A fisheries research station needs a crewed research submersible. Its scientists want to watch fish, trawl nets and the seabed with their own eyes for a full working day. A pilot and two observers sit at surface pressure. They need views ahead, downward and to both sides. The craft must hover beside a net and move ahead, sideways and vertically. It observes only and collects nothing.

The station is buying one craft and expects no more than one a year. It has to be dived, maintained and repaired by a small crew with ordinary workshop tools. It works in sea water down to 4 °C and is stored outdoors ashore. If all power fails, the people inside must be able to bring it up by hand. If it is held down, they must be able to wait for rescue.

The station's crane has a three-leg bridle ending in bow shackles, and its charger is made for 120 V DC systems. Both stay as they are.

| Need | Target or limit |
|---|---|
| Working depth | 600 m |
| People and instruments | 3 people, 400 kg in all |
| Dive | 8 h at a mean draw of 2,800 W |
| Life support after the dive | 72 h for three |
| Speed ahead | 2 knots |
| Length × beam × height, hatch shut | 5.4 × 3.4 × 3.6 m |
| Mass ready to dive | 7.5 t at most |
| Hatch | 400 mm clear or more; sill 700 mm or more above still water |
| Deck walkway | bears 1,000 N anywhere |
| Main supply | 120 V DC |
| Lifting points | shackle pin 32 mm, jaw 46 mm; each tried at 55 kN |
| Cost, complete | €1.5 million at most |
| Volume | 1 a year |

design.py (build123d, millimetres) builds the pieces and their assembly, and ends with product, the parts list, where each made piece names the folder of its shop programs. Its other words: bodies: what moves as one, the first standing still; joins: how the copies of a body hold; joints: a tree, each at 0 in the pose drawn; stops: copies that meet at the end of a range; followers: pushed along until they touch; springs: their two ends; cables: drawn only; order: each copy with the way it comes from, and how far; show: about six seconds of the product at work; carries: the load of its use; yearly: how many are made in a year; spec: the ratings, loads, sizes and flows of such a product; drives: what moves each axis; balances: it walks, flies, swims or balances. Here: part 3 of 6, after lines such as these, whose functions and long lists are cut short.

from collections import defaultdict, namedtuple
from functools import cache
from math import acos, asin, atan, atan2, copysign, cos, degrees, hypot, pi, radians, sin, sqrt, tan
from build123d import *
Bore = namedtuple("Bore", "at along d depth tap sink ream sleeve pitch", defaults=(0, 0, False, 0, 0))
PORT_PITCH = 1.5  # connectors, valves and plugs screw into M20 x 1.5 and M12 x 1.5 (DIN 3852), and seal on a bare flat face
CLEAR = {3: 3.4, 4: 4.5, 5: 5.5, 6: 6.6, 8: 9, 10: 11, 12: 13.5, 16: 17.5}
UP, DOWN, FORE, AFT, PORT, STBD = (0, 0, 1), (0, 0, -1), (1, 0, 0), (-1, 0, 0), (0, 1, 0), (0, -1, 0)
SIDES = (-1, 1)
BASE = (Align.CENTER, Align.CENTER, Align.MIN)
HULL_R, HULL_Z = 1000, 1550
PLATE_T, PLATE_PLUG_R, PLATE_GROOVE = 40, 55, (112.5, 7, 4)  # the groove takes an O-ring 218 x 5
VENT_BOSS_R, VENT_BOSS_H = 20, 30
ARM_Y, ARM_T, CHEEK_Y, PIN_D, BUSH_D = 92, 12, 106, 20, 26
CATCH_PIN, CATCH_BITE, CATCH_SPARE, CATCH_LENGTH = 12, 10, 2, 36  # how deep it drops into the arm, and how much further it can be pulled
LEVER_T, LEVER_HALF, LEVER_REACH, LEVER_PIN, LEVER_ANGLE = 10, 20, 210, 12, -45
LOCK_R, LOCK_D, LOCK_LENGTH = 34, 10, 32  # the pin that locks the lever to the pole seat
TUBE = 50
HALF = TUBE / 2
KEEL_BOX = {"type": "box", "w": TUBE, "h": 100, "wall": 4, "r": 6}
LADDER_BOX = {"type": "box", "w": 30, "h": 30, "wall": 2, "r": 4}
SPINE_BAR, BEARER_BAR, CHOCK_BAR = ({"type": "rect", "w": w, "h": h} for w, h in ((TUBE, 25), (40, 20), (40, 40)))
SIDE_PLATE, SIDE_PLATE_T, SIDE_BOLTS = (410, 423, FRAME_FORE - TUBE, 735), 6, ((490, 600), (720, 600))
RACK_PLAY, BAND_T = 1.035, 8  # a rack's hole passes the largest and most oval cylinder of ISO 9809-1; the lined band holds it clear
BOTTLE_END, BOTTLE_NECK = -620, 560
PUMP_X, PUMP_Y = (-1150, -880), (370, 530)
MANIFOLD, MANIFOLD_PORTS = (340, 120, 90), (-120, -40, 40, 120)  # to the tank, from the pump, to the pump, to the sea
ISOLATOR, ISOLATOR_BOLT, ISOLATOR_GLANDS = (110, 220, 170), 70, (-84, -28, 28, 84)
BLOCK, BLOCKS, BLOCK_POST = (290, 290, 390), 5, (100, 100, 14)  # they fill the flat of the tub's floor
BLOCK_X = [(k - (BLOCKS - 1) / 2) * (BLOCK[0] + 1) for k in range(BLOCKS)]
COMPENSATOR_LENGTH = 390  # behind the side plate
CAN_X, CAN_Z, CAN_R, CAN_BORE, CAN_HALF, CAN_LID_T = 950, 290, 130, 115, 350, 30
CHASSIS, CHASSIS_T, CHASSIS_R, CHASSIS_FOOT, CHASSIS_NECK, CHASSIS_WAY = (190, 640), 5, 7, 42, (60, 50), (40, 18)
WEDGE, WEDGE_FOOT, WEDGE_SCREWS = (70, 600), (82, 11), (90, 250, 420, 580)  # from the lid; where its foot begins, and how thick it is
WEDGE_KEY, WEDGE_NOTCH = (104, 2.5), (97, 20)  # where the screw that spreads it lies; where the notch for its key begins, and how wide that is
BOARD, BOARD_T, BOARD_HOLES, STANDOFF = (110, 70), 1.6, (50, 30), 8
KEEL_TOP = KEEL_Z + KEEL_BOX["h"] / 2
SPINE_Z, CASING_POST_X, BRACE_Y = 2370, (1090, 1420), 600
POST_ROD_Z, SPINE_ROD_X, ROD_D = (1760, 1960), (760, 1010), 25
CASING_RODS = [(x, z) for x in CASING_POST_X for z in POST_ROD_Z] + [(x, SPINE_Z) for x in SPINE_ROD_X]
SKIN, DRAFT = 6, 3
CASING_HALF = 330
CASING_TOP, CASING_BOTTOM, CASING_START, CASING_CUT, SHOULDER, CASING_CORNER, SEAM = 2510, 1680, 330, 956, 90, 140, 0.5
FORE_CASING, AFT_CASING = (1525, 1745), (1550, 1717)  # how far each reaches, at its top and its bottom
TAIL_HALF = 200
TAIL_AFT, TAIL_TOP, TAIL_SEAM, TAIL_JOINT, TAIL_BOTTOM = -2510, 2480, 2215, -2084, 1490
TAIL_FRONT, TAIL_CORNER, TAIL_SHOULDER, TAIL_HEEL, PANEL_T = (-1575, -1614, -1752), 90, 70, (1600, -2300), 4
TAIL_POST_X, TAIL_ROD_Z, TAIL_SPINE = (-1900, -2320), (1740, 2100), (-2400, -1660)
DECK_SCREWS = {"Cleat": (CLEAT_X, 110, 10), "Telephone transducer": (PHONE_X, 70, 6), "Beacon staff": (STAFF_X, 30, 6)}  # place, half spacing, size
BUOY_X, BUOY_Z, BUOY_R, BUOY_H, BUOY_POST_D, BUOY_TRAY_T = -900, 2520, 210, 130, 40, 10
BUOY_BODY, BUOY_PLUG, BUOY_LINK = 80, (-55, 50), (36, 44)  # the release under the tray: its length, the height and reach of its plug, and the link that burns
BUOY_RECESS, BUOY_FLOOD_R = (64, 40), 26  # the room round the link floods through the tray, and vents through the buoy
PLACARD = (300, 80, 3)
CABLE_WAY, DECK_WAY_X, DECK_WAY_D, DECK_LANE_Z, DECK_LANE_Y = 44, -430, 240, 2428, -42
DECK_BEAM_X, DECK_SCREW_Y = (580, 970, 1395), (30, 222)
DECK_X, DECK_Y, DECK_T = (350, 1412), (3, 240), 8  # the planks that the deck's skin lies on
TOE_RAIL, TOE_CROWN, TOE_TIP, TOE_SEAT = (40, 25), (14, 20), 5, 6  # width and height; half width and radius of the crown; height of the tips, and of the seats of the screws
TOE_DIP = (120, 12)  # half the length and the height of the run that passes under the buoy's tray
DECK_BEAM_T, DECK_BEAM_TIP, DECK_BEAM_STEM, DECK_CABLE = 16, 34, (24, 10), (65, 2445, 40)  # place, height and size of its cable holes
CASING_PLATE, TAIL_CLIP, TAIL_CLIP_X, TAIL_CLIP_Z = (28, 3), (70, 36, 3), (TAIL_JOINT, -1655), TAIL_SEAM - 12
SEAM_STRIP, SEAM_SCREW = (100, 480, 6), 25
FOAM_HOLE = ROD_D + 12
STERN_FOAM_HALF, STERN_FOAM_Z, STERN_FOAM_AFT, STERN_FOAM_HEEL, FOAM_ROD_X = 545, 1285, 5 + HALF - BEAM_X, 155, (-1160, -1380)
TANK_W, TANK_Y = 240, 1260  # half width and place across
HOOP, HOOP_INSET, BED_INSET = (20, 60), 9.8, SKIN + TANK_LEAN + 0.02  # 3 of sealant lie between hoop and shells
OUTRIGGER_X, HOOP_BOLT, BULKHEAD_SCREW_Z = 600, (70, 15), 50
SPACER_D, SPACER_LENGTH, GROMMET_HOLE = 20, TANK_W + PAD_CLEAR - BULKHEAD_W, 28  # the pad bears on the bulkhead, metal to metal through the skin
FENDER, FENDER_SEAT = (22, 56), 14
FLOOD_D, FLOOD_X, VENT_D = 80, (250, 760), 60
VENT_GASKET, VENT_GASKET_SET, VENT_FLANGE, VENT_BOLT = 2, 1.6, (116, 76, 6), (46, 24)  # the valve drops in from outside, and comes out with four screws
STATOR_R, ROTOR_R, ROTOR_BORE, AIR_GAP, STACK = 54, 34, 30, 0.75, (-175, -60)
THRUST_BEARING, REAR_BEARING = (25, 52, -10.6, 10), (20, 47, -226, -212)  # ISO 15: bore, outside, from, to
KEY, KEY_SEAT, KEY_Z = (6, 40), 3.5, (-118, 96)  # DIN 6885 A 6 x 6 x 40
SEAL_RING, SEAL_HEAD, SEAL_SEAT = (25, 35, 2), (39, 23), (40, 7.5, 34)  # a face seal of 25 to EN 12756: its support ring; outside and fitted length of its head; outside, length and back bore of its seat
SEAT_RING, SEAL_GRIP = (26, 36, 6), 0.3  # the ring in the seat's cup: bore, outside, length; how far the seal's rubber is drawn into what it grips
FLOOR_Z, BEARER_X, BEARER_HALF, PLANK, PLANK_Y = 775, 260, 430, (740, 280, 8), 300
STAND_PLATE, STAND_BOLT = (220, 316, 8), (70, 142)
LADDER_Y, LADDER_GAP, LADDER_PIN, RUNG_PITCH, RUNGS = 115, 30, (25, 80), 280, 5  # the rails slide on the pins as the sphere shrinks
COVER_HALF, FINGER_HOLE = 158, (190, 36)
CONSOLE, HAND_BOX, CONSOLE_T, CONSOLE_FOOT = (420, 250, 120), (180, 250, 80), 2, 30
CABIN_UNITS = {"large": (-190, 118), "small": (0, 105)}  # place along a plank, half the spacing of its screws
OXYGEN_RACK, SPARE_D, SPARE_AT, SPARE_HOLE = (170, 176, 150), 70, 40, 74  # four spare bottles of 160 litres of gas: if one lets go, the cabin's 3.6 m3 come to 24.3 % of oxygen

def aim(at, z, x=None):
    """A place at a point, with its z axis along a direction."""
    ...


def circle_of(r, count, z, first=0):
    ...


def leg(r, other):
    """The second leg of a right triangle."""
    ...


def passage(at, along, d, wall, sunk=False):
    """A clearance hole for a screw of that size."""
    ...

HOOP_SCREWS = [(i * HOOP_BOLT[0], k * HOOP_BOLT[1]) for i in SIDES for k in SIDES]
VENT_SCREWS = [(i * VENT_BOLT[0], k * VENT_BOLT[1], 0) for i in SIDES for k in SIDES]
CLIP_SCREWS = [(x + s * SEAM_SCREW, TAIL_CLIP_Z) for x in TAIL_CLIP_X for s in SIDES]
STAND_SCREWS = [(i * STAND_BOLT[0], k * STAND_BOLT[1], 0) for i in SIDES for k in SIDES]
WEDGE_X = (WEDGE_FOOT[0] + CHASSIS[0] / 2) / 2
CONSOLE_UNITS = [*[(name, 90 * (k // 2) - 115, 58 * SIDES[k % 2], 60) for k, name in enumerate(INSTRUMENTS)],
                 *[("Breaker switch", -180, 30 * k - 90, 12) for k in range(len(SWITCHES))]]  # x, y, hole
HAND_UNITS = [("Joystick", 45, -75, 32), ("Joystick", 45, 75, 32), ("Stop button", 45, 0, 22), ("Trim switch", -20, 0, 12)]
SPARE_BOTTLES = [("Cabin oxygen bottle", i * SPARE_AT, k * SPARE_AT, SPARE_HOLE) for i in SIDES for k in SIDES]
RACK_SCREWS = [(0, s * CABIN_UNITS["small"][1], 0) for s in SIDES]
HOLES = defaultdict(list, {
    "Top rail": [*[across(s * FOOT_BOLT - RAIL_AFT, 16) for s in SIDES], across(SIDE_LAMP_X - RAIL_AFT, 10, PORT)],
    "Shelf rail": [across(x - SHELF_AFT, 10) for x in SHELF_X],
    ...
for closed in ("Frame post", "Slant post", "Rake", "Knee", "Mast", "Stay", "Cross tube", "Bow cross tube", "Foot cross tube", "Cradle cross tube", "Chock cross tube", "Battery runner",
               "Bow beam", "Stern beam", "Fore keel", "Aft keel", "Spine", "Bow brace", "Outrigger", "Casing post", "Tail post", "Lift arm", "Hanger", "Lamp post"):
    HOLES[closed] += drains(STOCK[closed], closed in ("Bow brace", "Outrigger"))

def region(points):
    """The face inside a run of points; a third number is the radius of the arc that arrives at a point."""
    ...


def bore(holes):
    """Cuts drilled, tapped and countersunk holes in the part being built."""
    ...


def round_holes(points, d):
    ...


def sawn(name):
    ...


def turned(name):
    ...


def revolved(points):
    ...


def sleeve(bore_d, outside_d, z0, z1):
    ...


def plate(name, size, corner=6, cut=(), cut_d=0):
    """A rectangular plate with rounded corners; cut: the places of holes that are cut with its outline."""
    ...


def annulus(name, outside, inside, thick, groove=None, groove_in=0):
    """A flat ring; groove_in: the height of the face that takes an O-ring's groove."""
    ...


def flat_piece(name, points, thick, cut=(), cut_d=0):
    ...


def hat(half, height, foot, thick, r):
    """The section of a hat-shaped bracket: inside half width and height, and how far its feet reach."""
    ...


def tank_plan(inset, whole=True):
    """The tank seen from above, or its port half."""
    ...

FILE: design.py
def make_seam_sealant():
    """The elastic bed between the hoop and the shells; it takes up their scatter, and their growth in the sun."""
    with BuildPart() as part:
        with BuildSketch():
            add(tank_plan(BED_INSET))
            add(tank_plan(HOOP_INSET), mode=Mode.SUBTRACT)
        extrude(amount=HOOP[1] / 2, both=True)
        with Locations(*[aim((e * OUTRIGGER_X + x, 0, z), PORT) for e in SIDES for x, z in HOOP_SCREWS]):
            Cylinder(CLEAR[8] / 2, 2 * TANK_W, mode=Mode.SUBTRACT)
    return part.part


def make_rubbing_strip():
    """It runs along the tank's -y side and round both ends."""
    with BuildPart() as part:
        with BuildSketch():
            add(tank_plan(-FENDER[0]))
        extrude(amount=FENDER[1] / 2, both=True)
        chamfer(part.edges().group_by(Axis.Z)[0] + part.edges().group_by(Axis.Z)[-1], 4)
        extrude(tank_plan(0), FENDER[1], both=True, mode=Mode.SUBTRACT)
        split(bisect_by=Plane.XZ.offset(-90), keep=Keep.TOP)
        for depth, d in ((FENDER[0] + 1, CLEAR[8]), (FENDER[0] - FENDER_SEAT, 15)):
            with Locations(*[aim((e * OUTRIGGER_X + x, -TANK_W - FENDER[0], z), PORT) for e in SIDES for x, z in HOOP_SCREWS]):
                Cylinder(d / 2, depth, align=BASE, mode=Mode.SUBTRACT)
    return part.part


# ---- Casings
def drafted(outline, corners, corner_r, depth, shoulder, inset, below):
    """A body with drafted walls and a rounded shoulder on an outline at z = 0, or the room inside it; it runs on below its rim."""
    with BuildPart() as part:
        with BuildSketch(Plane.XY.offset(-below)) as rim:
            add(region(outline))
            fillet(rim.vertices(), corner_r) if corners else None
            offset(amount=below * tan(radians(DRAFT)) - inset)
        extrude(amount=depth + below - inset, taper=DRAFT)
        fillet(part.edges().group_by(Axis.Z)[-1], shoulder - inset)
    return part.part


@cache
def casing_body(reach, hand, inset):
    """x runs from the sphere's axis along the craft, y up from its centre, z out from the centre plane."""
    top, bottom = CASING_TOP - HULL_Z, CASING_BOTTOM - HULL_Z
    far = reach[1] + (reach[1] - reach[0]) * 220 / (top - bottom)
    outline = [(hand * x, y) for x, y in ((CASING_START - 180, bottom - 220), (far, bottom - 220), (reach[0], top), (CASING_START - 180, top))]
    return drafted(outline, True, CASING_CORNER, CASING_HALF, SHOULDER, inset, 40)


def casing(name, reach, hand):
    with BuildPart() as part:
        add(casing_body(reach, hand, 0))
        add(casing_body(reach, hand, SKIN), mode=Mode.SUBTRACT)
        with Locations((hand * CASING_START, CASING_BOTTOM - HULL_Z, 0)):
            Box(2000, 1000, 400, align=(Align.MIN if hand > 0 else Align.MAX, Align.MIN, Align.MIN), mode=Mode.INTERSECT)
        with Locations((0, 0, CASING_HALF)):
            Cylinder(CASING_CUT, 100, mode=Mode.SUBTRACT)
        if reach == AFT_CASING:  # an opening in the deck for the aft lug's shackle, and the cables beside it
            with Locations(aim((-hand * DECK_WAY_X, CASING_TOP - HULL_Z, 0), PORT)):
                Cylinder(DECK_WAY_D / 2, 6 * SKIN, mode=Mode.SUBTRACT)
        bore(HOLES[name])
    return part.part


def make_fore_casing_starboard():
    return casing("Fore casing starboard", FORE_CASING, 1)


def make_fore_casing_port():
    return casing("Fore casing port", FORE_CASING, -1)


def make_aft_casing_starboard():
    return casing("Aft casing starboard", AFT_CASING, -1)


def make_aft_casing_port():
    return casing("Aft casing port", AFT_CASING, 1)


def make_deck_beam():
    """It stands across the spine on a short stem, clear of the foam; its top has the deck's camber."""
    ridge = CASING_TOP - SKIN - DECK_T / cos(radians(DRAFT)) + SEAM * tan(radians(DRAFT)) - SPINE_Z - HALF
    tip = ridge - DECK_Y[1] * tan(radians(DRAFT))
    half = [(DECK_BEAM_STEM[0], 0), DECK_BEAM_STEM, (DECK_Y[1], tip - DECK_BEAM_TIP), (DECK_Y[1], tip)]
    ways = [(s * DECK_CABLE[0], DECK_CABLE[1] - SPINE_Z - HALF) for s in SIDES]
    return flat_piece("Deck beam", [*half, (0, ridge), *[(-x, y) for x, y in reversed(half)]], DECK_BEAM_T, ways, DECK_CABLE[2])


def deck_plank(openings=()):
    """x runs from the sphere's axis along the craft, y from the seam; turned over, it serves the other side."""
    with BuildPart() as part:
        with BuildSketch():
            with Locations((sum(DECK_X) / 2, sum(DECK_Y) / 2)):
                RectangleRounded(DECK_X[1] - DECK_X[0], DECK_Y[1] - DECK_Y[0], 6)
            round_holes([(x, y) for x in DECK_BEAM_X for y in DECK_SCREW_Y], CLEAR[8] + 1)
            for x, d in openings:
                round_holes([(-x, 0)], d)
        extrude(amount=DECK_T)
    return part.part


def make_fore_deck_plank():
    return deck_plank()


def make_aft_deck_plank():
    return deck_plank([(DECK_WAY_X, DECK_WAY_D), (BUOY_X, BUOY_POST_D + 8)])


def toe_rail(dip=()):
    """x runs from the sphere's axis along the craft, y from the deck's outer screws; it serves either side. dip: the corners of a lower run of its top."""
    (wide, high), (half, r), (near, far) = TOE_RAIL, TOE_CROWN, DECK_X
    edge, top = high - r + leg(r, half), TOE_TIP + high
    with BuildPart() as part:
        with BuildSketch(Plane.YZ):
            add(region([(-wide / 2, 0), (wide / 2, 0), (half, edge), (-half, edge, r)]))
        extrude(amount=far + 1)
        with BuildSketch(Plane.XZ):
            Polygon((near, -1), (far, -1), (far, TOE_TIP), (far - high, top), *dip, (near + high, top), (near, TOE_TIP), align=None)
        extrude(amount=wide, both=True, mode=Mode.INTERSECT)
        bore([Bore((x, 0, top), DOWN, d, top - end) for x in DECK_BEAM_X for d, end in ((16, TOE_SEAT), (CLEAR[8] + 1, -1))])
    return part.part


def make_fore_toe_rail():
    return toe_rail()


def make_aft_toe_rail():
    (half, low), top = TOE_DIP, TOE_TIP + TOE_RAIL[1]
    run = half + top - low
    return toe_rail([(x - BUOY_X, z) for x, z in ((run, top), (half, low), (-half, low), (-run, top))])


def make_casing_plate():
    return annulus("Casing plate", CASING_PLATE[0], CLEAR[8] / 2, CASING_PLATE[1])


def make_tail_clip():
    """It is bolted to the tail's sides, and keeps the rim of the top flush with them."""
    return plate("Tail clip", TAIL_CLIP, 6, [(s * SEAM_SCREW, -TAIL_CLIP[1] / 4) for s in SIDES], CLEAR[6])


def make_placard():
    return plate("Placard", PLACARD, 10, [(s * (SPINE_ROD_X[1] - SPINE_ROD_X[0]) / 2, -10) for s in SIDES], CLEAR[8])

@cache
def tail_body(inset):
    front = TAIL_FRONT[0] + 160
    return drafted([(TAIL_AFT, -TAIL_HALF), (front, -TAIL_HALF), (front, TAIL_HALF), (TAIL_AFT, TAIL_HALF)], True, TAIL_CORNER, TAIL_TOP - TAIL_SEAM, TAIL_SHOULDER, inset, 40)


TAIL_SLANT = TAIL_TOP - TAIL_SEAM - TAIL_SHOULDER - 5


def make_tail_top():
    with BuildPart() as part:
        add(tail_body(0))
        add(tail_body(SKIN), mode=Mode.SUBTRACT)
        with BuildSketch(Plane.XZ):
            Polygon((TAIL_AFT - 10, 0), (TAIL_FRONT[1], 0), (TAIL_FRONT[0], TAIL_SLANT), (TAIL_FRONT[0], 300), (TAIL_AFT - 10, 300), align=None)
        extrude(amount=TAIL_HALF + 10, both=True, mode=Mode.INTERSECT)
        bore(HOLES["Tail top"])
    return part.part


def make_tail_wrap():
    """One sheet, rolled round the tail's two upright edges."""
    x, y, R, r = TAIL_AFT + TAIL_CORNER, TAIL_HALF - TAIL_CORNER, TAIL_CORNER, TAIL_CORNER - PANEL_T
    with BuildPart() as part:
        with BuildSketch(Plane.XY.offset(TAIL_BOTTOM)):
            add(region([(TAIL_JOINT, -y - R), (TAIL_JOINT, -y - r), (x, -y - r), (x - r, -y, -r), (x - r, y), (x, y + r, -r), (TAIL_JOINT, y + r), (TAIL_JOINT, y + R),
                        (x, y + R), (x - R, y, R), (x - R, -y), (x, -y - R, R)]))
        extrude(amount=TAIL_SEAM - 1 - TAIL_BOTTOM)
        with BuildSketch(Plane.XZ):
            Polygon((TAIL_AFT - 10, TAIL_BOTTOM), (TAIL_HEEL[1], TAIL_BOTTOM), (x + 10, TAIL_HEEL[0]), (TAIL_AFT - 10, TAIL_HEEL[0]), align=None)
        extrude(amount=TAIL_HALF + 10, both=True, mode=Mode.SUBTRACT)
        with Locations(*[aim((TAIL_POST_X[1], 0, z), PORT) for z in TAIL_ROD_Z]):
            Cylinder(CLEAR[8] / 2 + 0.5, 3 * TAIL_HALF, mode=Mode.SUBTRACT)
        with Locations(*[aim((TAIL_JOINT - SEAM_SCREW, 0, z), PORT) for z in (*TAIL_ROD_Z, TAIL_CLIP_Z)]):
            Cylinder(CLEAR[6] / 2 + 0.5, 3 * TAIL_HALF, mode=Mode.SUBTRACT)
    return part.part


def make_tail_panel():
    with BuildPart() as part:
        with BuildSketch():
            Polygon((TAIL_JOINT + 4, TAIL_BOTTOM), (TAIL_FRONT[2], TAIL_BOTTOM), (TAIL_FRONT[1], TAIL_SEAM - 1), (TAIL_JOINT + 4, TAIL_SEAM - 1), align=None)
            for x, d in ((TAIL_POST_X[0], 8), (TAIL_JOINT + SEAM_SCREW, 6)):
                round_holes([(x, z) for z in TAIL_ROD_Z], CLEAR[d] + 1)
            round_holes(CLIP_SCREWS[1:], CLEAR[6] + 1)
        extrude(amount=PANEL_T)
    return part.part


def make_seam_strip():
    """It joins the tail's panel to its wrap, from inside."""
    return plate("Seam strip", SEAM_STRIP)


@cache
def buoy_body(inset, below):
    lean = tan(radians(DRAFT))
    with BuildPart() as part:
        with Locations((0, 0, -below)):
            Cone(BUOY_R - inset + below * lean, BUOY_R - inset - (BUOY_H - inset) * lean, BUOY_H - inset + below, align=BASE)
        fillet(part.edges().group_by(Axis.Z)[-1], 70 - inset)
    return part.part


def make_buoy_shell():
    with BuildPart() as part:
        add(buoy_body(0, 0))
        add(buoy_body(SKIN, 40), mode=Mode.SUBTRACT)
        bore(HOLES["Buoy shell"])
    return part.part


def make_buoy_tray():
    with BuildPart() as part:
        with BuildSketch():
            Circle(BUOY_R + 22)
            round_holes([(0, 0)], CLEAR[16])
            round_holes(circle_of(BUOY_FLOOD_R, 4, 0), 10)
        extrude(amount=BUOY_TRAY_T)
    return part.part


# ---- Cabin
def make_floor_plank():
    return plate("Floor plank", PLANK, 20)


def make_stand_plate():
    return plate("Stand plate", STAND_PLATE, 20)


def make_floor_cover():
    """It lies loose on the bearers over the release lever; its tongue goes between the ladder's rails."""
    fore, aft, rail = BEARER_X - 2, -BEARER_X - BEARER_BAR["w"] / 2, LADDER_BOX["w"] / 2 + 3
    half = [(fore, COVER_HALF), (rail - BEARER_X, COVER_HALF), (rail - BEARER_X, LADDER_Y - rail), (aft, LADDER_Y - rail)]
    with BuildPart() as part:
        with BuildSketch() as outline:
            Polygon(*half, *[(x, -y) for x, y in reversed(half)], align=None)
            fillet(outline.vertices(), 4)
            round_holes([(FINGER_HOLE[0], 0)], FINGER_HOLE[1])
        extrude(amount=PLANK[2])
    return part.part


def desk(size, units, feet=STAND_SCREWS):
    with BuildPart() as part:
        with BuildSketch(Plane.YZ):
            add(hat(size[1] / 2, size[2], CONSOLE_FOOT, CONSOLE_T, CONSOLE_T))
        extrude(amount=size[0] / 2, both=True)
        with Locations(*feet):
            Cylinder(CLEAR[6] / 2 + 0.5, 10, mode=Mode.SUBTRACT)
        for _, x, y, d in units:
            with Locations((x, y, size[2])):
                Cylinder(d / 2 + 0.2, 10, mode=Mode.SUBTRACT)
    return part.part


def make_console():
    return desk(CONSOLE, CONSOLE_UNITS)


def make_hand_box():
    return desk(HAND_BOX, HAND_UNITS)


def make_oxygen_rack():
    return desk(OXYGEN_RACK, SPARE_BOTTLES, RACK_SCREWS)


# ---- Sawn and turned pieces that need nothing more than their sizes
def make_skid():
    return sawn("Skid")


def make_top_rail():
    return sawn("Top rail")


def make_shelf_rail():
    return sawn("Shelf rail")


def make_frame_post():
    return sawn("Frame post")


def make_slant_post():
    return sawn("Slant post")


def make_rake():
    return sawn("Rake")


def make_knee():
    return sawn("Knee")


def make_mast():
    return sawn("Mast")


def make_cross_tube():
    return sawn("Cross tube")


def make_foot_cross_tube():
    return sawn("Foot cross tube")


def make_cradle_cross_tube():
    return sawn("Cradle cross tube")


def make_pump_cross_tube():
    return sawn("Pump cross tube")


def make_strap_cross_tube():
    return sawn("Strap cross tube")


def make_chock_cross_tube():
    return sawn("Chock cross tube")


def make_saddle_cross_tube():
    return sawn("Saddle cross tube")


def make_crush_sleeve_m10():
    return sawn("Crush sleeve M10")


def make_crush_sleeve_m12():
    return sawn("Crush sleeve M12")


def make_crush_sleeve_m16():
    return sawn("Crush sleeve M16")


def make_battery_runner():
    return sawn("Battery runner")


def make_battery_chock():
    return sawn("Battery chock")


def make_stay():
    return sawn("Stay")


def make_bow_beam():
    return sawn("Bow beam")


def make_stern_beam():
    return sawn("Stern beam")


def make_fore_keel():
    return sawn("Fore keel")


def make_aft_keel():
    return sawn("Aft keel")


def make_spine():
    return sawn("Spine")


def make_bow_brace():
    return sawn("Bow brace")


def make_outrigger():
    return sawn("Outrigger")


def make_casing_post():
    return sawn("Casing post")


def make_tail_post():
    return sawn("Tail post")


def make_tail_spine():
    return sawn("Tail spine")


def make_lift_arm():
    return sawn("Lift arm")


def make_hanger():
    return sawn("Hanger")


def make_lamp_post():
    return sawn("Lamp post")


def make_casing_rod():
    return sawn("Casing rod")


def make_tail_rod():
    return sawn("Tail rod")


def make_buoy_post():
    return sawn("Buoy post")


def make_stop_bar():
    return sawn("Stop bar")


def make_spring_bar():
    return sawn("Spring bar")


def make_lid_handle():
    return sawn("Lid handle")


def make_floor_post():
    return sawn("Floor post")


def make_floor_bearer():
    return sawn("Floor bearer")


def make_console_post():
    return sawn("Console post")


def make_bow_cross_tube():
    return sawn("Bow cross tube")


def make_ladder_rail():
    return sawn("Ladder rail")


def make_ladder_rung():
    return sawn("Ladder rung")


def make_ladder_pin():
    return sawn("Ladder pin")


def make_grab_bar():
    return sawn("Grab bar")


def make_foam_rod():
    return sawn("Foam rod")


def make_tank_spacer():
    return sawn("Tank spacer")


def make_port_seat():
    return turned("Port seat")


def make_port_window():
    return turned("Port window")


def make_port_cover():
    return turned("Port cover")


def make_tower_seat():
    return turned("Tower seat")


def make_tower_window():
    return turned("Tower window")


def make_tower_cover():
    return turned("Tower cover")


def make_pole_seat():
    return turned("Pole seat")


def make_penetrator_seat():
    return turned("Penetrator seat")


def make_dog_boss():
    return turned("Dog boss")


def make_vent_boss():
    return turned("Vent boss")


def make_hinge_pin():
    return turned("Hinge pin")


def make_hinge_bush():
    return turned("Hinge bush")


def make_spring_sleeve():
    return turned("Spring sleeve")


def make_weight_guide():
    return turned("Weight guide")


def make_trim_boss():
    return turned("Trim boss")


def make_drain_boss():
    return turned("Drain boss")


def make_hand_hole_ring():
    return turned("Hand hole ring")


def make_canister_tube():
    return turned("Canister tube")


def make_canister_lid():
    return turned("Canister lid")


def make_canister_end():
    return turned("Canister end")


def make_motor_housing():
    return turned("Motor housing")


def make_tail_cap():
    return turned("Tail cap")


def make_nose_cap():
    return turned("Nose cap")


def make_duct_strut():
    return turned("Duct strut")


def make_ring_strut():
    return turned("Ring strut")


# ---- Standard parts
HEADS = {"Cap screw": ("ISO4762", {3: (5.5, 3), 4: (7, 4), 5: (8.5, 5), 6: (10, 6), 8: (13, 8), 10: (16, 10)}),
         "Button screw": ("ISO7380", {5: (9.5, 2.75), 6: (10.5, 3.3), 8: (14, 4.4)}),
         "Sunk screw": ("ISO10642", {5: (11.2, 3.1), 6: (13.44, 3.72), 8: (17.92, 4.96)}),
         "Hex bolt": ("ISO4017", {8: (13, 5.3), 10: (16, 6.4), 12: (18, 7.5), 16: (24, 10)})}
NUTS = {6: (10, 5.2, 7), 10: (16, 8.4, 11.4), 16: (24, 14.8, 19.6)}  # across flats, height of the hexagon, height with the insert
WASHERS = {4: (4.3, 9, 0.8), 16: (17, 30, 3)}
WIDE_WASHERS = {6: (6.4, 18, 1.6), 8: (8.4, 24, 2), 10: (10.5, 30, 2.5), 16: (17, 50, 3)}  # ISO 7093, under the screws that bear on plastic


def hexagon(across_flats, z0, z1, mode=Mode.ADD):
    with BuildSketch(Plane.XY.offset(z0), mode=Mode.PRIVATE) as sketch:
        RegularPolygon(across_flats / 2, 6, major_radius=False)
    extrude(sketch.sketch, z1 - z0, mode=mode)


def rod(d, z0, z1, at=(0, 0), mode=Mode.ADD):
    with Locations((*at, z0)):
        Cylinder(d / 2, z1 - z0, align=BASE, mode=mode)


def make_screw(kind, d, length):
    wide, high = HEADS[kind][1][d]
    with BuildPart() as part:
        rod(d, -length, 0)
        if kind == "Hex bolt":
            hexagon(wide, 0, high)
        elif kind == "Sunk screw":
            Cone(d / 2, wide / 2, high, align=(Align.CENTER, Align.CENTER, Align.MAX))
            hexagon(0.62 * d, -0.6 * high, 0, Mode.SUBTRACT)
        else:
            add(revolved([(0, 0), (wide / 2, 0), (wide / 2, 0.9 * high if kind == "Cap screw" else 0.15 * high), (0.45 * wide, high) if kind == "Cap screw" else (0.4 * d, high, 0.6 * wide), (0, high)]))
            hexagon((0.8 if kind == "Cap screw" else 0.6) * d, 0.45 * high, high, Mode.SUBTRACT)
    return part.part


def make_lock_nut(d):
    wide, high, top = NUTS[d]
    with BuildPart() as part:
        hexagon(wide, 0, high)
        rod(0.92 * wide, high, top)
        rod(d, 0, top, mode=Mode.SUBTRACT)
    return part.part


def make_washer(d):
    return sleeve(*WASHERS[d][:2], 0, WASHERS[d][2])


def make_casing_washer():
    return sleeve(*WIDE_WASHERS[8][:2], 0, WIDE_WASHERS[8][2])


def make_foam_washer():
    return sleeve(*WIDE_WASHERS[16][:2], 0, WIDE_WASHERS[16][2])


def make_tank_washer():
    return sleeve(*WIDE_WASHERS[6][:2], 0, WIDE_WASHERS[6][2])


def make_buoy_washer():
    return sleeve(*WIDE_WASHERS[10][:2], 0, WIDE_WASHERS[10][2])


def make_o_ring(bore_d, cord):
    with BuildPart() as part:
        Torus((bore_d + cord) / 2, cord / 2)
    return part.part


def make_dowel(d, length):
    c = d / 10
    return revolved([(0, 0), (d / 2 - c, 0), (d / 2, c), (d / 2, length - c), (d / 2 - c, length), (0, length)])


def make_key():
    with BuildPart() as part:
        with BuildSketch(Plane.YZ):
            SlotOverall(KEY[1], KEY[0], rotation=90)
        extrude(amount=KEY[0])
    return part.part


def race(bearing, d0, d1):
    c, width = 0.6, bearing[3] - bearing[2]
    return revolved([(d0 / 2 + c, 0), (d1 / 2 - c, 0), (d1 / 2, c), (d1 / 2, width - c), (d1 / 2 - c, width), (d0 / 2 + c, width), (d0 / 2, width - c), (d0 / 2, c)])


def make_thrust_bearing_inner():
    return race(THRUST_BEARING, THRUST_BEARING[0], 34)


def make_thrust_bearing_outer():
    return race(THRUST_BEARING, 34.2, THRUST_BEARING[1])


def make_rear_bearing_inner():
    return race(REAR_BEARING, REAR_BEARING[0], 28.6)


def make_rear_bearing_outer():
    return race(REAR_BEARING, 28.8, REAR_BEARING[1])


def circlip(bore_d, outside_d, thick):
    with BuildPart() as part:
        add(sleeve(bore_d, outside_d, 0, thick))
        Box(outside_d, 5, 2 * thick + 1, align=(Align.MIN, Align.CENTER, Align.CENTER), mode=Mode.SUBTRACT)
    return part.part


def make_shaft_circlip():
    return circlip(23.9, 30, 1.2)


def make_bore_circlip():
    return circlip(45.6, 55, 2)


def make_support_ring():
    return sleeve(SEAL_RING[0] + 0.06, SEAL_RING[1], 0, SEAL_RING[2])


def make_shaft_seal():
    """The head that turns with the shaft: its rubber bellows grips the shaft, and its spring presses a lapped ring on the seat."""
    grip, r, length = SEAL_RING[0] / 2 - SEAL_GRIP, SEAL_HEAD[0] / 2, SEAL_HEAD[1]
    return revolved([(grip, 0), (r - 2, 0), (r, 2), (r, length - 3), (16, length - 3), (16, length), (13.5, length), (13.5, 12), (grip, 11)])


def make_seal_seat():
    return sleeve(*SEAT_RING[:2], 0, SEAT_RING[2])


def make_seat_cup():
    """It grips the seat's lapped ring, and seals it in the tail cap."""
    grip, r, length, floor = SEAT_RING[1] / 2 - SEAL_GRIP, SEAL_SEAT[0] / 2 + SEAL_GRIP, SEAL_SEAT[1], SEAT_RING[2]
    return revolved([(grip, 1), (r, 1), (r, length - 0.5), (r - 0.5, length), (grip - 2, length), (grip - 2, floor), (grip, floor)])


def make_standoff():
    with BuildPart() as part:
        hexagon(5.5, 0, STANDOFF)
        rod(3, -CHASSIS_T, 0)
        rod(3, 1, STANDOFF, mode=Mode.SUBTRACT)
    return part.part


# ---- Bought units
def make_stator():
    r, (z0, z1) = ROTOR_R + AIR_GAP, STACK
    return revolved([(r, z0), (r + 2, z0), (r + 2, z0 - 20), (50, z0 - 20), (50, z0), (STATOR_R - 0.5, z0), (STATOR_R, z0 + 0.5), (STATOR_R, z1), (50, z1), (50, z1 + 20), (r + 2, z1 + 20), (r + 2, z1), (r, z1)])


def make_rotor():
    with BuildPart() as part:
        rod(2 * ROTOR_R, *STACK)
        bore([Bore((0, 0, STACK[1]), DOWN, ROTOR_BORE, STACK[1] - STACK[0], sink=ROTOR_BORE + 1)])
        with Locations((0, 0, STACK[0])):
            Box(17.8, KEY[0], STACK[1] - STACK[0], align=(Align.MIN, Align.CENTER, Align.MIN), mode=Mode.SUBTRACT)
    return part.part


PLUG_H, PLUG_TAIL, PLUG_FLANGE = 44, 18, 28
VALVE_REACH, SPINDLE_END = 110, -PLATE_T - 110  # the hand wheels stand clear of the seat, in the cabin
SPINDLE_D, SQUARE, WHEEL_HUB = 14, 11, 12


def make_connector():
    """A bulkhead connector with its plug mated; its flange carries an O-ring."""
    with BuildPart() as part:
        rod(20, -PLUG_TAIL, 0)
        rod(PLUG_FLANGE, 0, 3)
        hexagon(24, 3, 8)
        add(revolved([(0, 8), (13, 8), (13, 30), (9, PLUG_H), (0, PLUG_H)]))
    return part.part


def port_fitting():
    with BuildPart() as part:
        rod(20, -PLUG_TAIL, 0)
        rod(PLUG_FLANGE, 0, 3)
        hexagon(27, 3, 26)
        rod(12, 26, PLUG_H)
    return part.part


def make_hull_union():
    return port_fitting()


def make_cabin_relief_valve():
    return port_fitting()


def make_hull_valve():
    """It is screwed into the cabin side of the plate."""
    with BuildPart() as part:
        rod(20, -PLUG_TAIL, 0)
        rod(PLUG_FLANGE, 0, 3)
        rod(22, 3, VALVE_REACH - 18)
        with Locations((0, 0, VALVE_REACH)):
            Box(32, 32, 36)
        rod(10, VALVE_REACH + 18, VALVE_REACH + 34)
        rod(56, VALVE_REACH + 34, VALVE_REACH + 46)
        bore(THREADS["Hull valve"])
    return part.part


def make_oxygen_reducer():
    return screw_in_can(40, 70)


def spindle(end):
    """A valve's spindle, from its thread down to a shoulder."""
    rod(SPINDLE_D, end, -PLUG_TAIL)
    with BuildSketch(Plane.XY.offset(end), mode=Mode.PRIVATE) as square:
        Circle(SPINDLE_D / 2)
        Rectangle(SQUARE, SQUARE, mode=Mode.INTERSECT)
    extrude(square.sketch, 0.5 - WHEEL_HUB)


WHEEL_STUD = (10, SPINDLE_END - WHEEL_HUB + 0.5, SPINDLE_END - WHEEL_HUB - 15)


def make_blow_valve():
    """Its body and all its air stay in the sea; only its spindle comes into the cabin, with a square for the wheel and a stud for its lock nut."""
    with BuildPart() as part:
        spindle(SPINDLE_END)
        rod(WHEEL_STUD[0], WHEEL_STUD[2], WHEEL_STUD[1])
        rod(20, -PLUG_TAIL, 0)
        rod(PLUG_FLANGE, 0, 3)
        hexagon(41, 3, PLUG_H)
    return part.part


def make_blow_wheel():
    with BuildPart() as part:
        add(revolved([(0, 0), (13, 0), (35, 12), (35, 24), (26, 24), (16, WHEEL_HUB), (0, WHEEL_HUB)]))
        Box(SQUARE + 0.2, SQUARE + 0.2, WHEEL_HUB, align=BASE, mode=Mode.SUBTRACT)
    return part.part


def make_gauge_inlet():
    return port_fitting()


def make_bourdon_gauge():
    """A depth gauge that needs no current; its dial faces +x."""
    with BuildPart() as part:
        add(screw_in_can(14, 34))
        with Locations(aim((-16, 0, 80), FORE)):
            add(revolved([(0, 0), (50, 0), (50, 36), (53, 36), (53, 44), (46, 44), (46, 41), (0, 41)]))
    return part.part


def make_lock_pin():
    return revolved([(0, -LOCK_LENGTH), (LOCK_D / 2 - 1, -LOCK_LENGTH), (LOCK_D / 2, 1 - LOCK_LENGTH), (LOCK_D / 2, 0), (9, 0), (9, 6), (6, 10), (6, 45), (16, 52), (16, 62), (0, 62)])


def make_power_connector():
    return make_connector()


def make_trim_union():
    return port_fitting()


def make_relief_valve():
    return port_fitting()


def make_rod_anode():
    with BuildPart() as part:
        rod(16, -220, -PLUG_TAIL)
        rod(20, -PLUG_TAIL, 0)
        rod(PLUG_FLANGE, 0, 3)
        hexagon(27, 3, 14)
    return part.part


def make_cabin_vent_valve():
    """Its wheel is in the cabin. The spindle runs on through the boss, with the air passing round it, and ends outside in a square for the deck key."""
    with BuildPart() as part:
        add(port_fitting())
        rod(50, PLUG_H, PLUG_H + 12)
        spindle(-VENT_BOSS_H - 4)
    return part.part


CATCH_TIP, CATCH_STEP, CATCH_STEM = ARM_Y - CHEEK_Y + 0.05, 8, 7


def make_hatch_catch():
    """The body of the indexing plunger; its spring lies inside."""
    with BuildPart() as part:
        rod(20, -ARM_T, 0)
        hexagon(24, 0, 10)
        rod(18, 10, CATCH_LENGTH)
        rod(CATCH_PIN + 0.1, -ARM_T, CATCH_STEP + CATCH_SPARE, mode=Mode.SUBTRACT)
        rod(CATCH_STEM + 0.1, 0, CATCH_LENGTH, mode=Mode.SUBTRACT)
    return part.part


def make_catch_pin():
    """The pin with its knob, drawn back as it rides on the arm."""
    r, stem, knob = CATCH_PIN / 2, CATCH_STEM / 2, CATCH_LENGTH + CATCH_BITE
    return revolved([(0, CATCH_TIP), (r - 1, CATCH_TIP), (r, CATCH_TIP + 1), (r, CATCH_STEP), (stem, CATCH_STEP), (stem, knob), (9, knob), (9, knob + 12), (17, knob + 17), (17, knob + 22), (0, knob + 26, 40)])


def make_test_plug():
    with BuildPart() as part:
        rod(12, -12, 0)
        hexagon(17, 0, 7)
    return part.part


def screw_in_can(d, length):
    with BuildPart() as part:
        rod(12, -12, 0)
        hexagon(22, 0, 8)
        rod(d, 8, length)
    return part.part


def make_pod_compensator():
    return screw_in_can(28, 95)


def make_depth_sensor():
    return screw_in_can(22, PLUG_H)


def make_oil_nipple():
    with BuildPart() as part:
        rod(12, -10, 0)
        hexagon(17, 0, 7)
        rod(9, 7, 18)
    return part.part


def make_lever_handle():
    return revolved([(0, -LEVER_T), (5, -LEVER_T), (5, 0), (10, 0), (10, 15), (14, 30), (14, 110), (0, 124, 14)])


def bottle(r):
    return revolved([(0, BOTTLE_END), (0.55 * r, BOTTLE_END), (r, BOTTLE_END + 0.45 * r, 0.45 * r), (r, BOTTLE_NECK - leg(r, 22)), (22, BOTTLE_NECK, r),
                     (22, BOTTLE_NECK + 20), (14, BOTTLE_NECK + 20), (14, BOTTLE_NECK + 45), (24, BOTTLE_NECK + 45), (24, BOTTLE_NECK + 65), (0, BOTTLE_NECK + 65)])


def band(r):
    with BuildPart() as part:
        add(sleeve(2 * r, 2 * (r + BAND_T), 0, 22))
        with Locations((0, -r - BAND_T + 2, 0)):
            Box(36, 12, 22, align=(Align.CENTER, Align.MAX, Align.MIN))
    return part.part


def make_air_bottle():
    return bottle(122)


def make_oxygen_bottle():
    return bottle(70)


def make_reserve_bottle():
    return bottle(55)


def make_air_bottle_band():
    return band(122)


def make_oxygen_bottle_band():
    return band(70)


def make_reserve_bottle_band():
    return band(55)


UNIT_FEET = [(i * (PUMP_X[1] - PUMP_X[0]) / 2, k * (PUMP_Y[1] - PUMP_Y[0]) / 2, 0) for i in SIDES for k in SIDES]
GLANDS = [(x, y, 270) for y in (60, -60, 0) for x in (120, 60, 0, -60, -120)]
OIL_PORTS = {"Ballast pump": ((-60, 50, 274), PORT), "Valve box": ((0, -110, 130), STBD)}  # for a compensator in the inboard wall of each
THREADS = {
    **{name: [*[Bore(p, UP, 10, 18) for p in UNIT_FEET], Bore(at, -Vector(out), 20, 22, pitch=PORT_PITCH)] for name, (at, out) in OIL_PORTS.items()},
    "Trim manifold": [Bore((x, 0, 0), UP, 10, 18) for x, _, _ in UNIT_FEET[::2]],
    "Battery isolator": [Bore((0, s * ISOLATOR_BOLT, 0), UP, 10, 18) for s in SIDES],
    "Sonar head": [Bore((0, 0, 0), UP, 10, 18)],
    "Hull valve": [Bore((0, 16, VALVE_REACH), STBD, 12, 14, pitch=PORT_PITCH)],
    "Air valve": [Bore((0, 0, 0), UP, 10, 18)],
    "Water valve": [Bore((0, 0, 0), UP, 10, 18)],
    "Air reducer": [Bore((0, 0, 0), UP, 10, 18)],
    "Battery block": [Bore((s * BLOCK_POST[0], BLOCK_POST[1], BLOCK[2] + BLOCK_POST[2]), DOWN, 8, 16) for s in SIDES],
    "Anode": [Bore((0, 0, 0), UP, 10, 18)],
    "Lamp": [Bore((-30, 0, 0), UP, 10, 18)],
    "Compensator": [Bore((x, 0, 0), UP, 12, 18) for x in (0, SIDE_BOLTS[1][0] - SIDE_BOLTS[0][0])],
    "Standoff": [Bore((0, 0, STANDOFF), DOWN, 3, STANDOFF - 1)],
}
PORT_STUD = (20, 0, -PLUG_TAIL, PORT_PITCH)
STUDS = {  # male threads: diameter, from z, to z, and the pitch if it is fine
    **{name: [PORT_STUD] for name in ("Connector", "Power connector", "Hull union", "Hull valve", "Gauge inlet", "Cabin vent valve", "Cabin relief valve", "Trim union", "Relief valve",
                                      "Rod anode", "Oil compensator")},
    **{name: [(12, 0, -12, PORT_PITCH)] for name in ("Test plug", "Pod compensator", "Depth sensor", "Oxygen reducer", "Bourdon gauge")},
    "Oil nipple": [(12, 0, -10, PORT_PITCH)], "Lever handle": [(10, 0, -LEVER_T)], "Standoff": [(3, 0, -CHASSIS_T)], "Hatch catch": [(20, 0, -ARM_T, PORT_PITCH)],
    "Blow valve": [PORT_STUD, WHEEL_STUD],
    "Buoy release": [(16, -BUOY_BODY, -BUOY_BODY - 20), (16, 0, BUOY_LINK[0]), (10, BUOY_H, BUOY_TRAY_T + BUOY_H + 18)],
}


def make_ballast_pump():
    with BuildPart() as part:
        Box(340, 220, 22, align=BASE)
        with Locations(*[(x, 0, 22) for x in (-110, 70)]):
            Box(40, 150, 70, align=BASE)
        with Locations(aim((-170, 0, 150), FORE)):
            add(revolved([(0, 0), (75, 0), (100, 25, 25), (100, 215), (112, 215), (112, 235), (60, 235), (60, 265), (0, 265)]))
        with Locations((135, 0, 80)):
            Box(80, 170, 170, align=BASE)
        for y in (-55, 0, 55):
            rod(40, 250, 290, (135, y))
        with Locations((-60, 0, 240)):
            Box(110, 100, 60, align=BASE)
        bore(THREADS["Ballast pump"])
    return part.part


def make_valve_box():
    with BuildPart() as part:
        with BuildSketch():
            RectangleRounded(340, 220, 20)
        extrude(amount=230)
        with BuildSketch(Plane.XY.offset(230)):
            RectangleRounded(360, 240, 30)
        extrude(amount=16)
        for x, y, z in GLANDS:
            rod(30, 246, z, (x, y))
        bore(THREADS["Valve box"])
    return part.part


def make_trim_manifold():
    with BuildPart() as part:
        Box(*MANIFOLD, align=BASE)
        for x in MANIFOLD_PORTS:
            rod(56, MANIFOLD[2], MANIFOLD[2] + 70, (x, 0))
        bore(THREADS["Trim manifold"])
    return part.part


def make_battery_isolator():
    with BuildPart() as part:
        with BuildSketch():
            RectangleRounded(ISOLATOR[0], ISOLATOR[1], 14)
        extrude(amount=ISOLATOR[2])
        for y in ISOLATOR_GLANDS:
            rod(30, ISOLATOR[2], ISOLATOR[2] + 24, (0, y))
        bore(THREADS["Battery isolator"])
    return part.part


def make_sonar_head():
    with BuildPart() as part:
        add(revolved([(0, 0), (36, 0), (36, 90), (42, 95), (42, 130), (22, 150, 20), (0, 150)]))
        bore(THREADS["Sonar head"])
    return part.part


def ball_valve(name):
    with BuildPart() as part:
        Box(44, 40, 70, align=BASE)
        with Locations(aim((0, 0, 50), FORE)):
            Cylinder(16, 96)
        rod(14, 70, 88)
        with Locations((45, 0, 88)):
            Box(120, 22, 12, align=BASE)
        bore(THREADS[name])
    return part.part


def make_air_valve():
    return ball_valve("Air valve")


def make_water_valve():
    return ball_valve("Water valve")


def make_air_reducer():
    with BuildPart() as part:
        Box(44, 40, 70, align=BASE)
        with Locations(aim((0, 0, 50), FORE)):
            Cylinder(16, 96)
        add(revolved([(0, 70), (24, 70), (24, 95), (12, 125), (0, 125)]))
        bore(THREADS["Air reducer"])
    return part.part


def make_anode():
    with BuildPart() as part:
        with BuildSketch():
            SlotOverall(140, 44)
        extrude(amount=32, taper=8)
        bore(THREADS["Anode"])
    return part.part


def make_lamp():
    with BuildPart() as part:
        add(revolved([(0, 0), (44, 0), (44, 40), (58, 70), (58, 90), (50, 90), (0, 100, 130)]))
        bore(THREADS["Lamp"])
    return part.part


def make_compensator():
    span = SIDE_BOLTS[1][0] - SIDE_BOLTS[0][0]
    with BuildPart() as part:
        with Locations(aim((-15, 0, 75), FORE)):
            Cylinder(52, COMPENSATOR_LENGTH, align=BASE)
        with Locations((0, 0, 0), (span, 0, 0)):
            Box(26, 50, 40, align=BASE)
        bore(THREADS["Compensator"])
    return part.part


def make_oil_compensator():
    """A sprung rolling diaphragm in a can; the sea presses on it through the can's end."""
    with BuildPart() as part:
        add(port_fitting())
        add(revolved([(0, 26), (45, 26), (55, 36), (55, 180), (20, 180), (20, 176), (0, 176)]))
    return part.part


def make_battery_block():
    with BuildPart() as part:
        with BuildSketch():
            RectangleRounded(BLOCK[0], BLOCK[1], 14)
        extrude(amount=BLOCK[2])
        for s in SIDES:
            rod(20, BLOCK[2], BLOCK[2] + BLOCK_POST[2], (s * BLOCK_POST[0], BLOCK_POST[1]))
        bore(THREADS["Battery block"])
    return part.part


LINK_HALF = (BLOCK_X[1] - BLOCK_X[0]) / 2 - BLOCK_POST[0]


def make_battery_fuse():
    return flanged_box((46, 24, 22), LINK_HALF, CLEAR[8], 11)


def flanged_box(size, half, hole, toe=7):
    """An electrical unit on a base plate, with a screw hole at each end."""
    with BuildPart() as part:
        Box(2 * (half + toe), size[1], 3, align=BASE)
        Box(*size, align=BASE)
        for s in SIDES:
            rod(hole, 0, 3, (s * half, 0), Mode.SUBTRACT)
    return part.part


def make_motor_drive():
    return flanged_box((126, 76, 40), 72, CLEAR[4])


def make_main_contactor():
    with BuildPart() as part:
        add(flanged_box((60, 60, 10), 50, CLEAR[4]))
        rod(62, 3, 62)
        for s in SIDES:
            rod(10, 62, 72, (0, s * 16))
    return part.part


def make_main_fuse():
    return flanged_box((80, 40, 45), 50, CLEAR[4])


def make_branch_fuses():
    return flanged_box((80, 36, 45), 50, CLEAR[4])


def make_converter():
    return flanged_box((100, 120, 35), 58, CLEAR[4])


def make_precharge_relay():
    return flanged_box((80, 36, 30), 50, CLEAR[4])


def make_load_relay():
    return flanged_box((80, 30, 34), 50, CLEAR[4])


def make_insulation_monitor():
    return flanged_box((80, 40, 30), 50, CLEAR[4])


def make_wedge_lock():
    """It is screwed along an edge of the chassis, and a screw at its far end spreads it against the canister's wall."""
    r, edge, top = CAN_BORE - 2.02, CHASSIS[0] / 2, CHASSIS_T + WEDGE_FOOT[1]
    low = CHASSIS_T - top
    with BuildPart() as part:
        with BuildSketch(Plane.XY.offset(-WEDGE[1])):
            add(region([(WEDGE_FOOT[0], CHASSIS_T), (edge + 0.5, CHASSIS_T), (edge + 0.5, low), (leg(r, low), low), (leg(r, top), top, r), (WEDGE_FOOT[0], top)]))
        extrude(amount=WEDGE[1] - WEDGE[0])
        bore([passage((WEDGE_X, top, -z), STBD, 4, WEDGE_FOOT[1]) for z in WEDGE_SCREWS])
        add(Pos(*WEDGE_KEY, -WEDGE[1]) * Rot(180, 0, 0) * make_screw("Cap screw", 6, 10))
    return part.part


def make_mirrored_wedge_lock():
    with BuildPart() as part:
        add(make_wedge_lock())
        mirror(about=Plane.YZ, mode=Mode.REPLACE)
    return part.part


def vent_flange(thick):
    with BuildPart() as part:
        with BuildSketch():
            RectangleRounded(*VENT_FLANGE[:2], 12)
            round_holes(VENT_SCREWS, CLEAR[6])
            Circle(VENT_D / 2, mode=Mode.SUBTRACT)
        extrude(amount=thick)
    return part.part


def make_vent_valve():
    """Its flange lies on the crown, and its four inlets right under the skin; its solenoid hangs below them."""
    top = VENT_GASKET_SET + VENT_FLANGE[2]
    with BuildPart() as part:
        add(revolved([(0, -95), (VENT_D / 2, -95), (VENT_D / 2, top), (19, top), (19, -SKIN - 18), (0, -SKIN - 18)]))
        add(Pos(0, 0, VENT_GASKET_SET) * vent_flange(VENT_FLANGE[2]))
        with Locations((0, 0, -SKIN)):
            for turn_by in (45, 135):
                Box(80, 22, 18, rotation=(0, 0, turn_by), align=(Align.CENTER, Align.CENTER, Align.MAX), mode=Mode.SUBTRACT)
    return part.part


def make_vent_gasket():
    return vent_flange(VENT_GASKET)


def make_spacer_grommet():
    return sleeve(SPACER_D + 0.06, GROMMET_HOLE + 2, 6, SPACER_LENGTH - 4)


def foam_block(outline, thick, rods):
    with BuildPart() as part:
        with BuildSketch():
            add(region(outline))
            round_holes(rods, FOAM_HOLE)
        extrude(amount=thick)
    return part.part


FOAM_T, TAIL_FOAM_T, TAIL_FOAM_TOP = CASING_HALF - SKIN - HALF - 2, 162, 2140
TANK_FOAM = (420, 360, 360)  # ahead of the fore bulkhead
MIDDLE_FOAM, MIDDLE_FOAM_BEVEL = (460, 380, 520), (70, 110)  # between the bulkheads, one on each, to carry the batteries; bevelled to clear the shells


def make_casing_foam():
    r, low, high = HULL_R + 40, CASING_BOTTOM + 10 - HULL_Z, SPINE_Z + 32 - HULL_Z
    return foam_block([(leg(r, low), low, -r), (1580, low), (1440, high), (leg(r, high), high)], FOAM_T, [(x, z - HULL_Z) for x, z in CASING_RODS])

def make_tail_foam():
    aft, low = TAIL_AFT + 55, TAIL_BOTTOM + 10
    outline = [(aft, TAIL_HEEL[0] + 50), (TAIL_HEEL[1], low), (-1765, low), (-1655, TAIL_FOAM_TOP), (aft, TAIL_FOAM_TOP)]
    return foam_block(outline, TAIL_FOAM_T, [(x, z) for x in TAIL_POST_X for z in TAIL_ROD_Z])


def make_stern_foam():
    """It straddles the aft keel between the sphere and the stern beam; its lift bears on the keel, and in air it hangs on two rods."""
    r, low, high = HULL_R + 25, STERN_FOAM_Z - HULL_Z, KEEL_TOP - HULL_Z
    with BuildPart() as part:
        with BuildSketch(Plane.XZ):
            add(region([(STERN_FOAM_AFT, high), (STERN_FOAM_AFT, low + STERN_FOAM_HEEL), (STERN_FOAM_AFT + STERN_FOAM_HEEL, low), (-leg(r, low), low), (-leg(r, high), high, -r)]))
        extrude(amount=STERN_FOAM_HALF, both=True)
        with Locations((STERN_FOAM_AFT, 0, HALF)):
            Box(2 * HULL_R, TUBE + 12, 2 * KEEL_BOX["h"], align=BASE, mode=Mode.SUBTRACT)
        for x in FOAM_ROD_X:
            rod(FOAM_HOLE, low, high, (x, 0), Mode.SUBTRACT)
    return part.part


def make_tank_foam():
    with BuildPart() as part:
        Box(*TANK_FOAM, align=(Align.MIN, Align.CENTER, Align.CENTER))
    return part.part


def make_middle_tank_foam():
    """The groove in its bonded face floods and vents the opening in the bulkhead."""
    y, z = MIDDLE_FOAM[1] / 2, MIDDLE_FOAM[2] / 2
    crown, flank = y - MIDDLE_FOAM_BEVEL[0], z - MIDDLE_FOAM_BEVEL[1]
    half = [(crown, -z), (y, -flank), (y, flank), (crown, z)]
    with BuildPart() as part:
        with BuildSketch(Plane.YZ):
            Polygon(*half, *[(-u, v) for u, v in reversed(half)], align=None)
        extrude(amount=MIDDLE_FOAM[0])
        rod(FOAM_HOLE, -z, z, mode=Mode.SUBTRACT)
    return part.part


BUOY_WELL = (160, 370, 36)  # room for the line


def make_buoy_foam():
    with BuildPart() as part:
        add(buoy_body(SKIN, 0))
        for d, top, x in ((CLEAR[10], BUOY_H, 0), (*BUOY_RECESS, 0), (5, BUOY_H, BUOY_FLOOD_R)):
            rod(d, 0, top, (x, 0), Mode.SUBTRACT)
        add(sleeve(*BUOY_WELL[:2], 0, BUOY_WELL[2]), mode=Mode.SUBTRACT)
    return part.part


def make_buoy_line():
    """The coil, drawn as a plain ring. One end is tied to the buoy, the other to the tray."""
    return sleeve(BUOY_WELL[0] + 1, BUOY_WELL[1] - 1, 0, BUOY_WELL[2] - 0.5)


def make_buoy_release():
    """Its body, plug and cable stay on the craft, and its nose holds the tray. When the link above the nose burns through, only the stud goes up with the buoy."""
    foot, nose, stud = STUDS["Buoy release"]
    with BuildPart() as part:
        rod(foot[0], foot[2], foot[1])
        hexagon(36, -BUOY_BODY, 12 - BUOY_BODY)
        rod(BUOY_POST_D, 12 - BUOY_BODY, 0)
        rod(*nose)
        rod(6, *BUOY_LINK)
        rod(stud[0], BUOY_LINK[1], stud[2])
        with Locations(aim((0, 0, BUOY_PLUG[0]), PORT)):
            Cylinder(9, BUOY_PLUG[1], align=BASE)
    return part.part


def deck_foot(name, width):
    _, half, d = DECK_SCREWS[name]
    with BuildSketch(mode=Mode.PRIVATE) as foot:
        SlotOverall(2 * half + 4 * d, width)
        round_holes([(s * half, 0) for s in SIDES], CLEAR[d])
    extrude(foot.sketch, 8)


def make_cleat():
    with BuildPart() as part:
        deck_foot("Cleat", 50)
        for s in SIDES:
            rod(36, 8, 92, (s * 75, 0))
        with Locations(aim((0, 0, 62), FORE)):
            Cylinder(9, 150)
    return part.part


def make_telephone_transducer():
    with BuildPart() as part:
        deck_foot("Telephone transducer", 120)
        add(revolved([(0, 8), (58, 8), (58, 70), (40, 150), (0, 185, 41)]))
    return part.part


def make_beacon_staff():
    with BuildPart() as part:
        deck_foot("Beacon staff", 44)
        Box(36, 110, 8, align=BASE)
        add(revolved([(0, 8), (18, 8), (18, 60), (9, 75), (9, 440), (16, 450), (16, 490), (0, 506, 16)]))
    return part.part


AERIAL_OFF = 36


def make_aerial():
    """Its foot lies on z = 0, and the whip rises along y."""
    with BuildPart() as part:
        with Locations((0, 35, 0)):
            Box(44, 110, 6, align=BASE)
        rod(CLEAR[8], 0, 6, mode=Mode.SUBTRACT)
        with Locations((0, 65, 6)):
            Box(24, 50, AERIAL_OFF - 6, align=BASE)
        with Locations(aim((0, 40, AERIAL_OFF), PORT)):
            add(revolved([(0, 0), (18, 0), (18, 140), (10, 160), (10, 560), (17, 580), (17, 790), (0, 807, 17)]))
    return part.part


def cushion(size):
    with BuildPart() as part:
        Box(*size, align=BASE)
        fillet(part.edges().group_by(Axis.Z)[-1] + part.edges().filter_by(Axis.Z), 20)
    return part.part


def make_pilot_cushion():
    return cushion((300, 280, 60))


def make_observer_cushion():
    return cushion((250, PLANK[1] - 20, 60))


def cabin_foot(kind, length):
    half = CABIN_UNITS[kind][1]
    with BuildSketch(mode=Mode.PRIVATE) as foot:
        RectangleRounded(length, 2 * half + 22, 10)
        round_holes([(0, s * half) for s in SIDES], CLEAR[6])
    extrude(foot.sketch, 5)


def make_scrubber():
    with BuildPart() as part:
        cabin_foot("large", 150)
        add(revolved([(0, 5), (95, 5), (95, 340), (102, 340), (102, 360), (60, 380), (60, 440), (0, 440)]))
    return part.part


def make_emergency_battery():
    with BuildPart() as part:
        cabin_foot("large", 170)
        Box(170, 200, 200, align=BASE)
        for s in SIDES:
            rod(16, 200, 214, (0, s * 60))
    return part.part


def make_cabin_oxygen_bottle():
    r = SPARE_D / 2
    return revolved([(0, 0), (r - 6, 0), (r, 6, 6), (r, 255), (12, 255 + leg(r, 12), r), (12, 305), (22, 305), (22, 345), (0, 345)])


def make_bottle_grommet():
    """It lines a hole of the rack, and grips the bottle."""
    grip, r = SPARE_D / 2 - 0.3, SPARE_HOLE / 2 + 0.3
    return revolved([(grip, -14), (r, -14), (r, 0), (r + 2, 0), (r + 2, 3), (grip + 1, 3), (grip, 1)])


def make_dryer():
    with BuildPart() as part:
        cabin_foot("small", 140)
        add(revolved([(0, 5), (65, 5), (65, 280), (70, 280), (70, 300), (0, 300)]))
    return part.part


def wall_foot():
    with BuildSketch(mode=Mode.PRIVATE) as foot:
        RectangleRounded(180, STAND_PLATE[1], 10)
        round_holes(STAND_SCREWS, CLEAR[6])
    extrude(foot.sketch, CONSOLE_T)
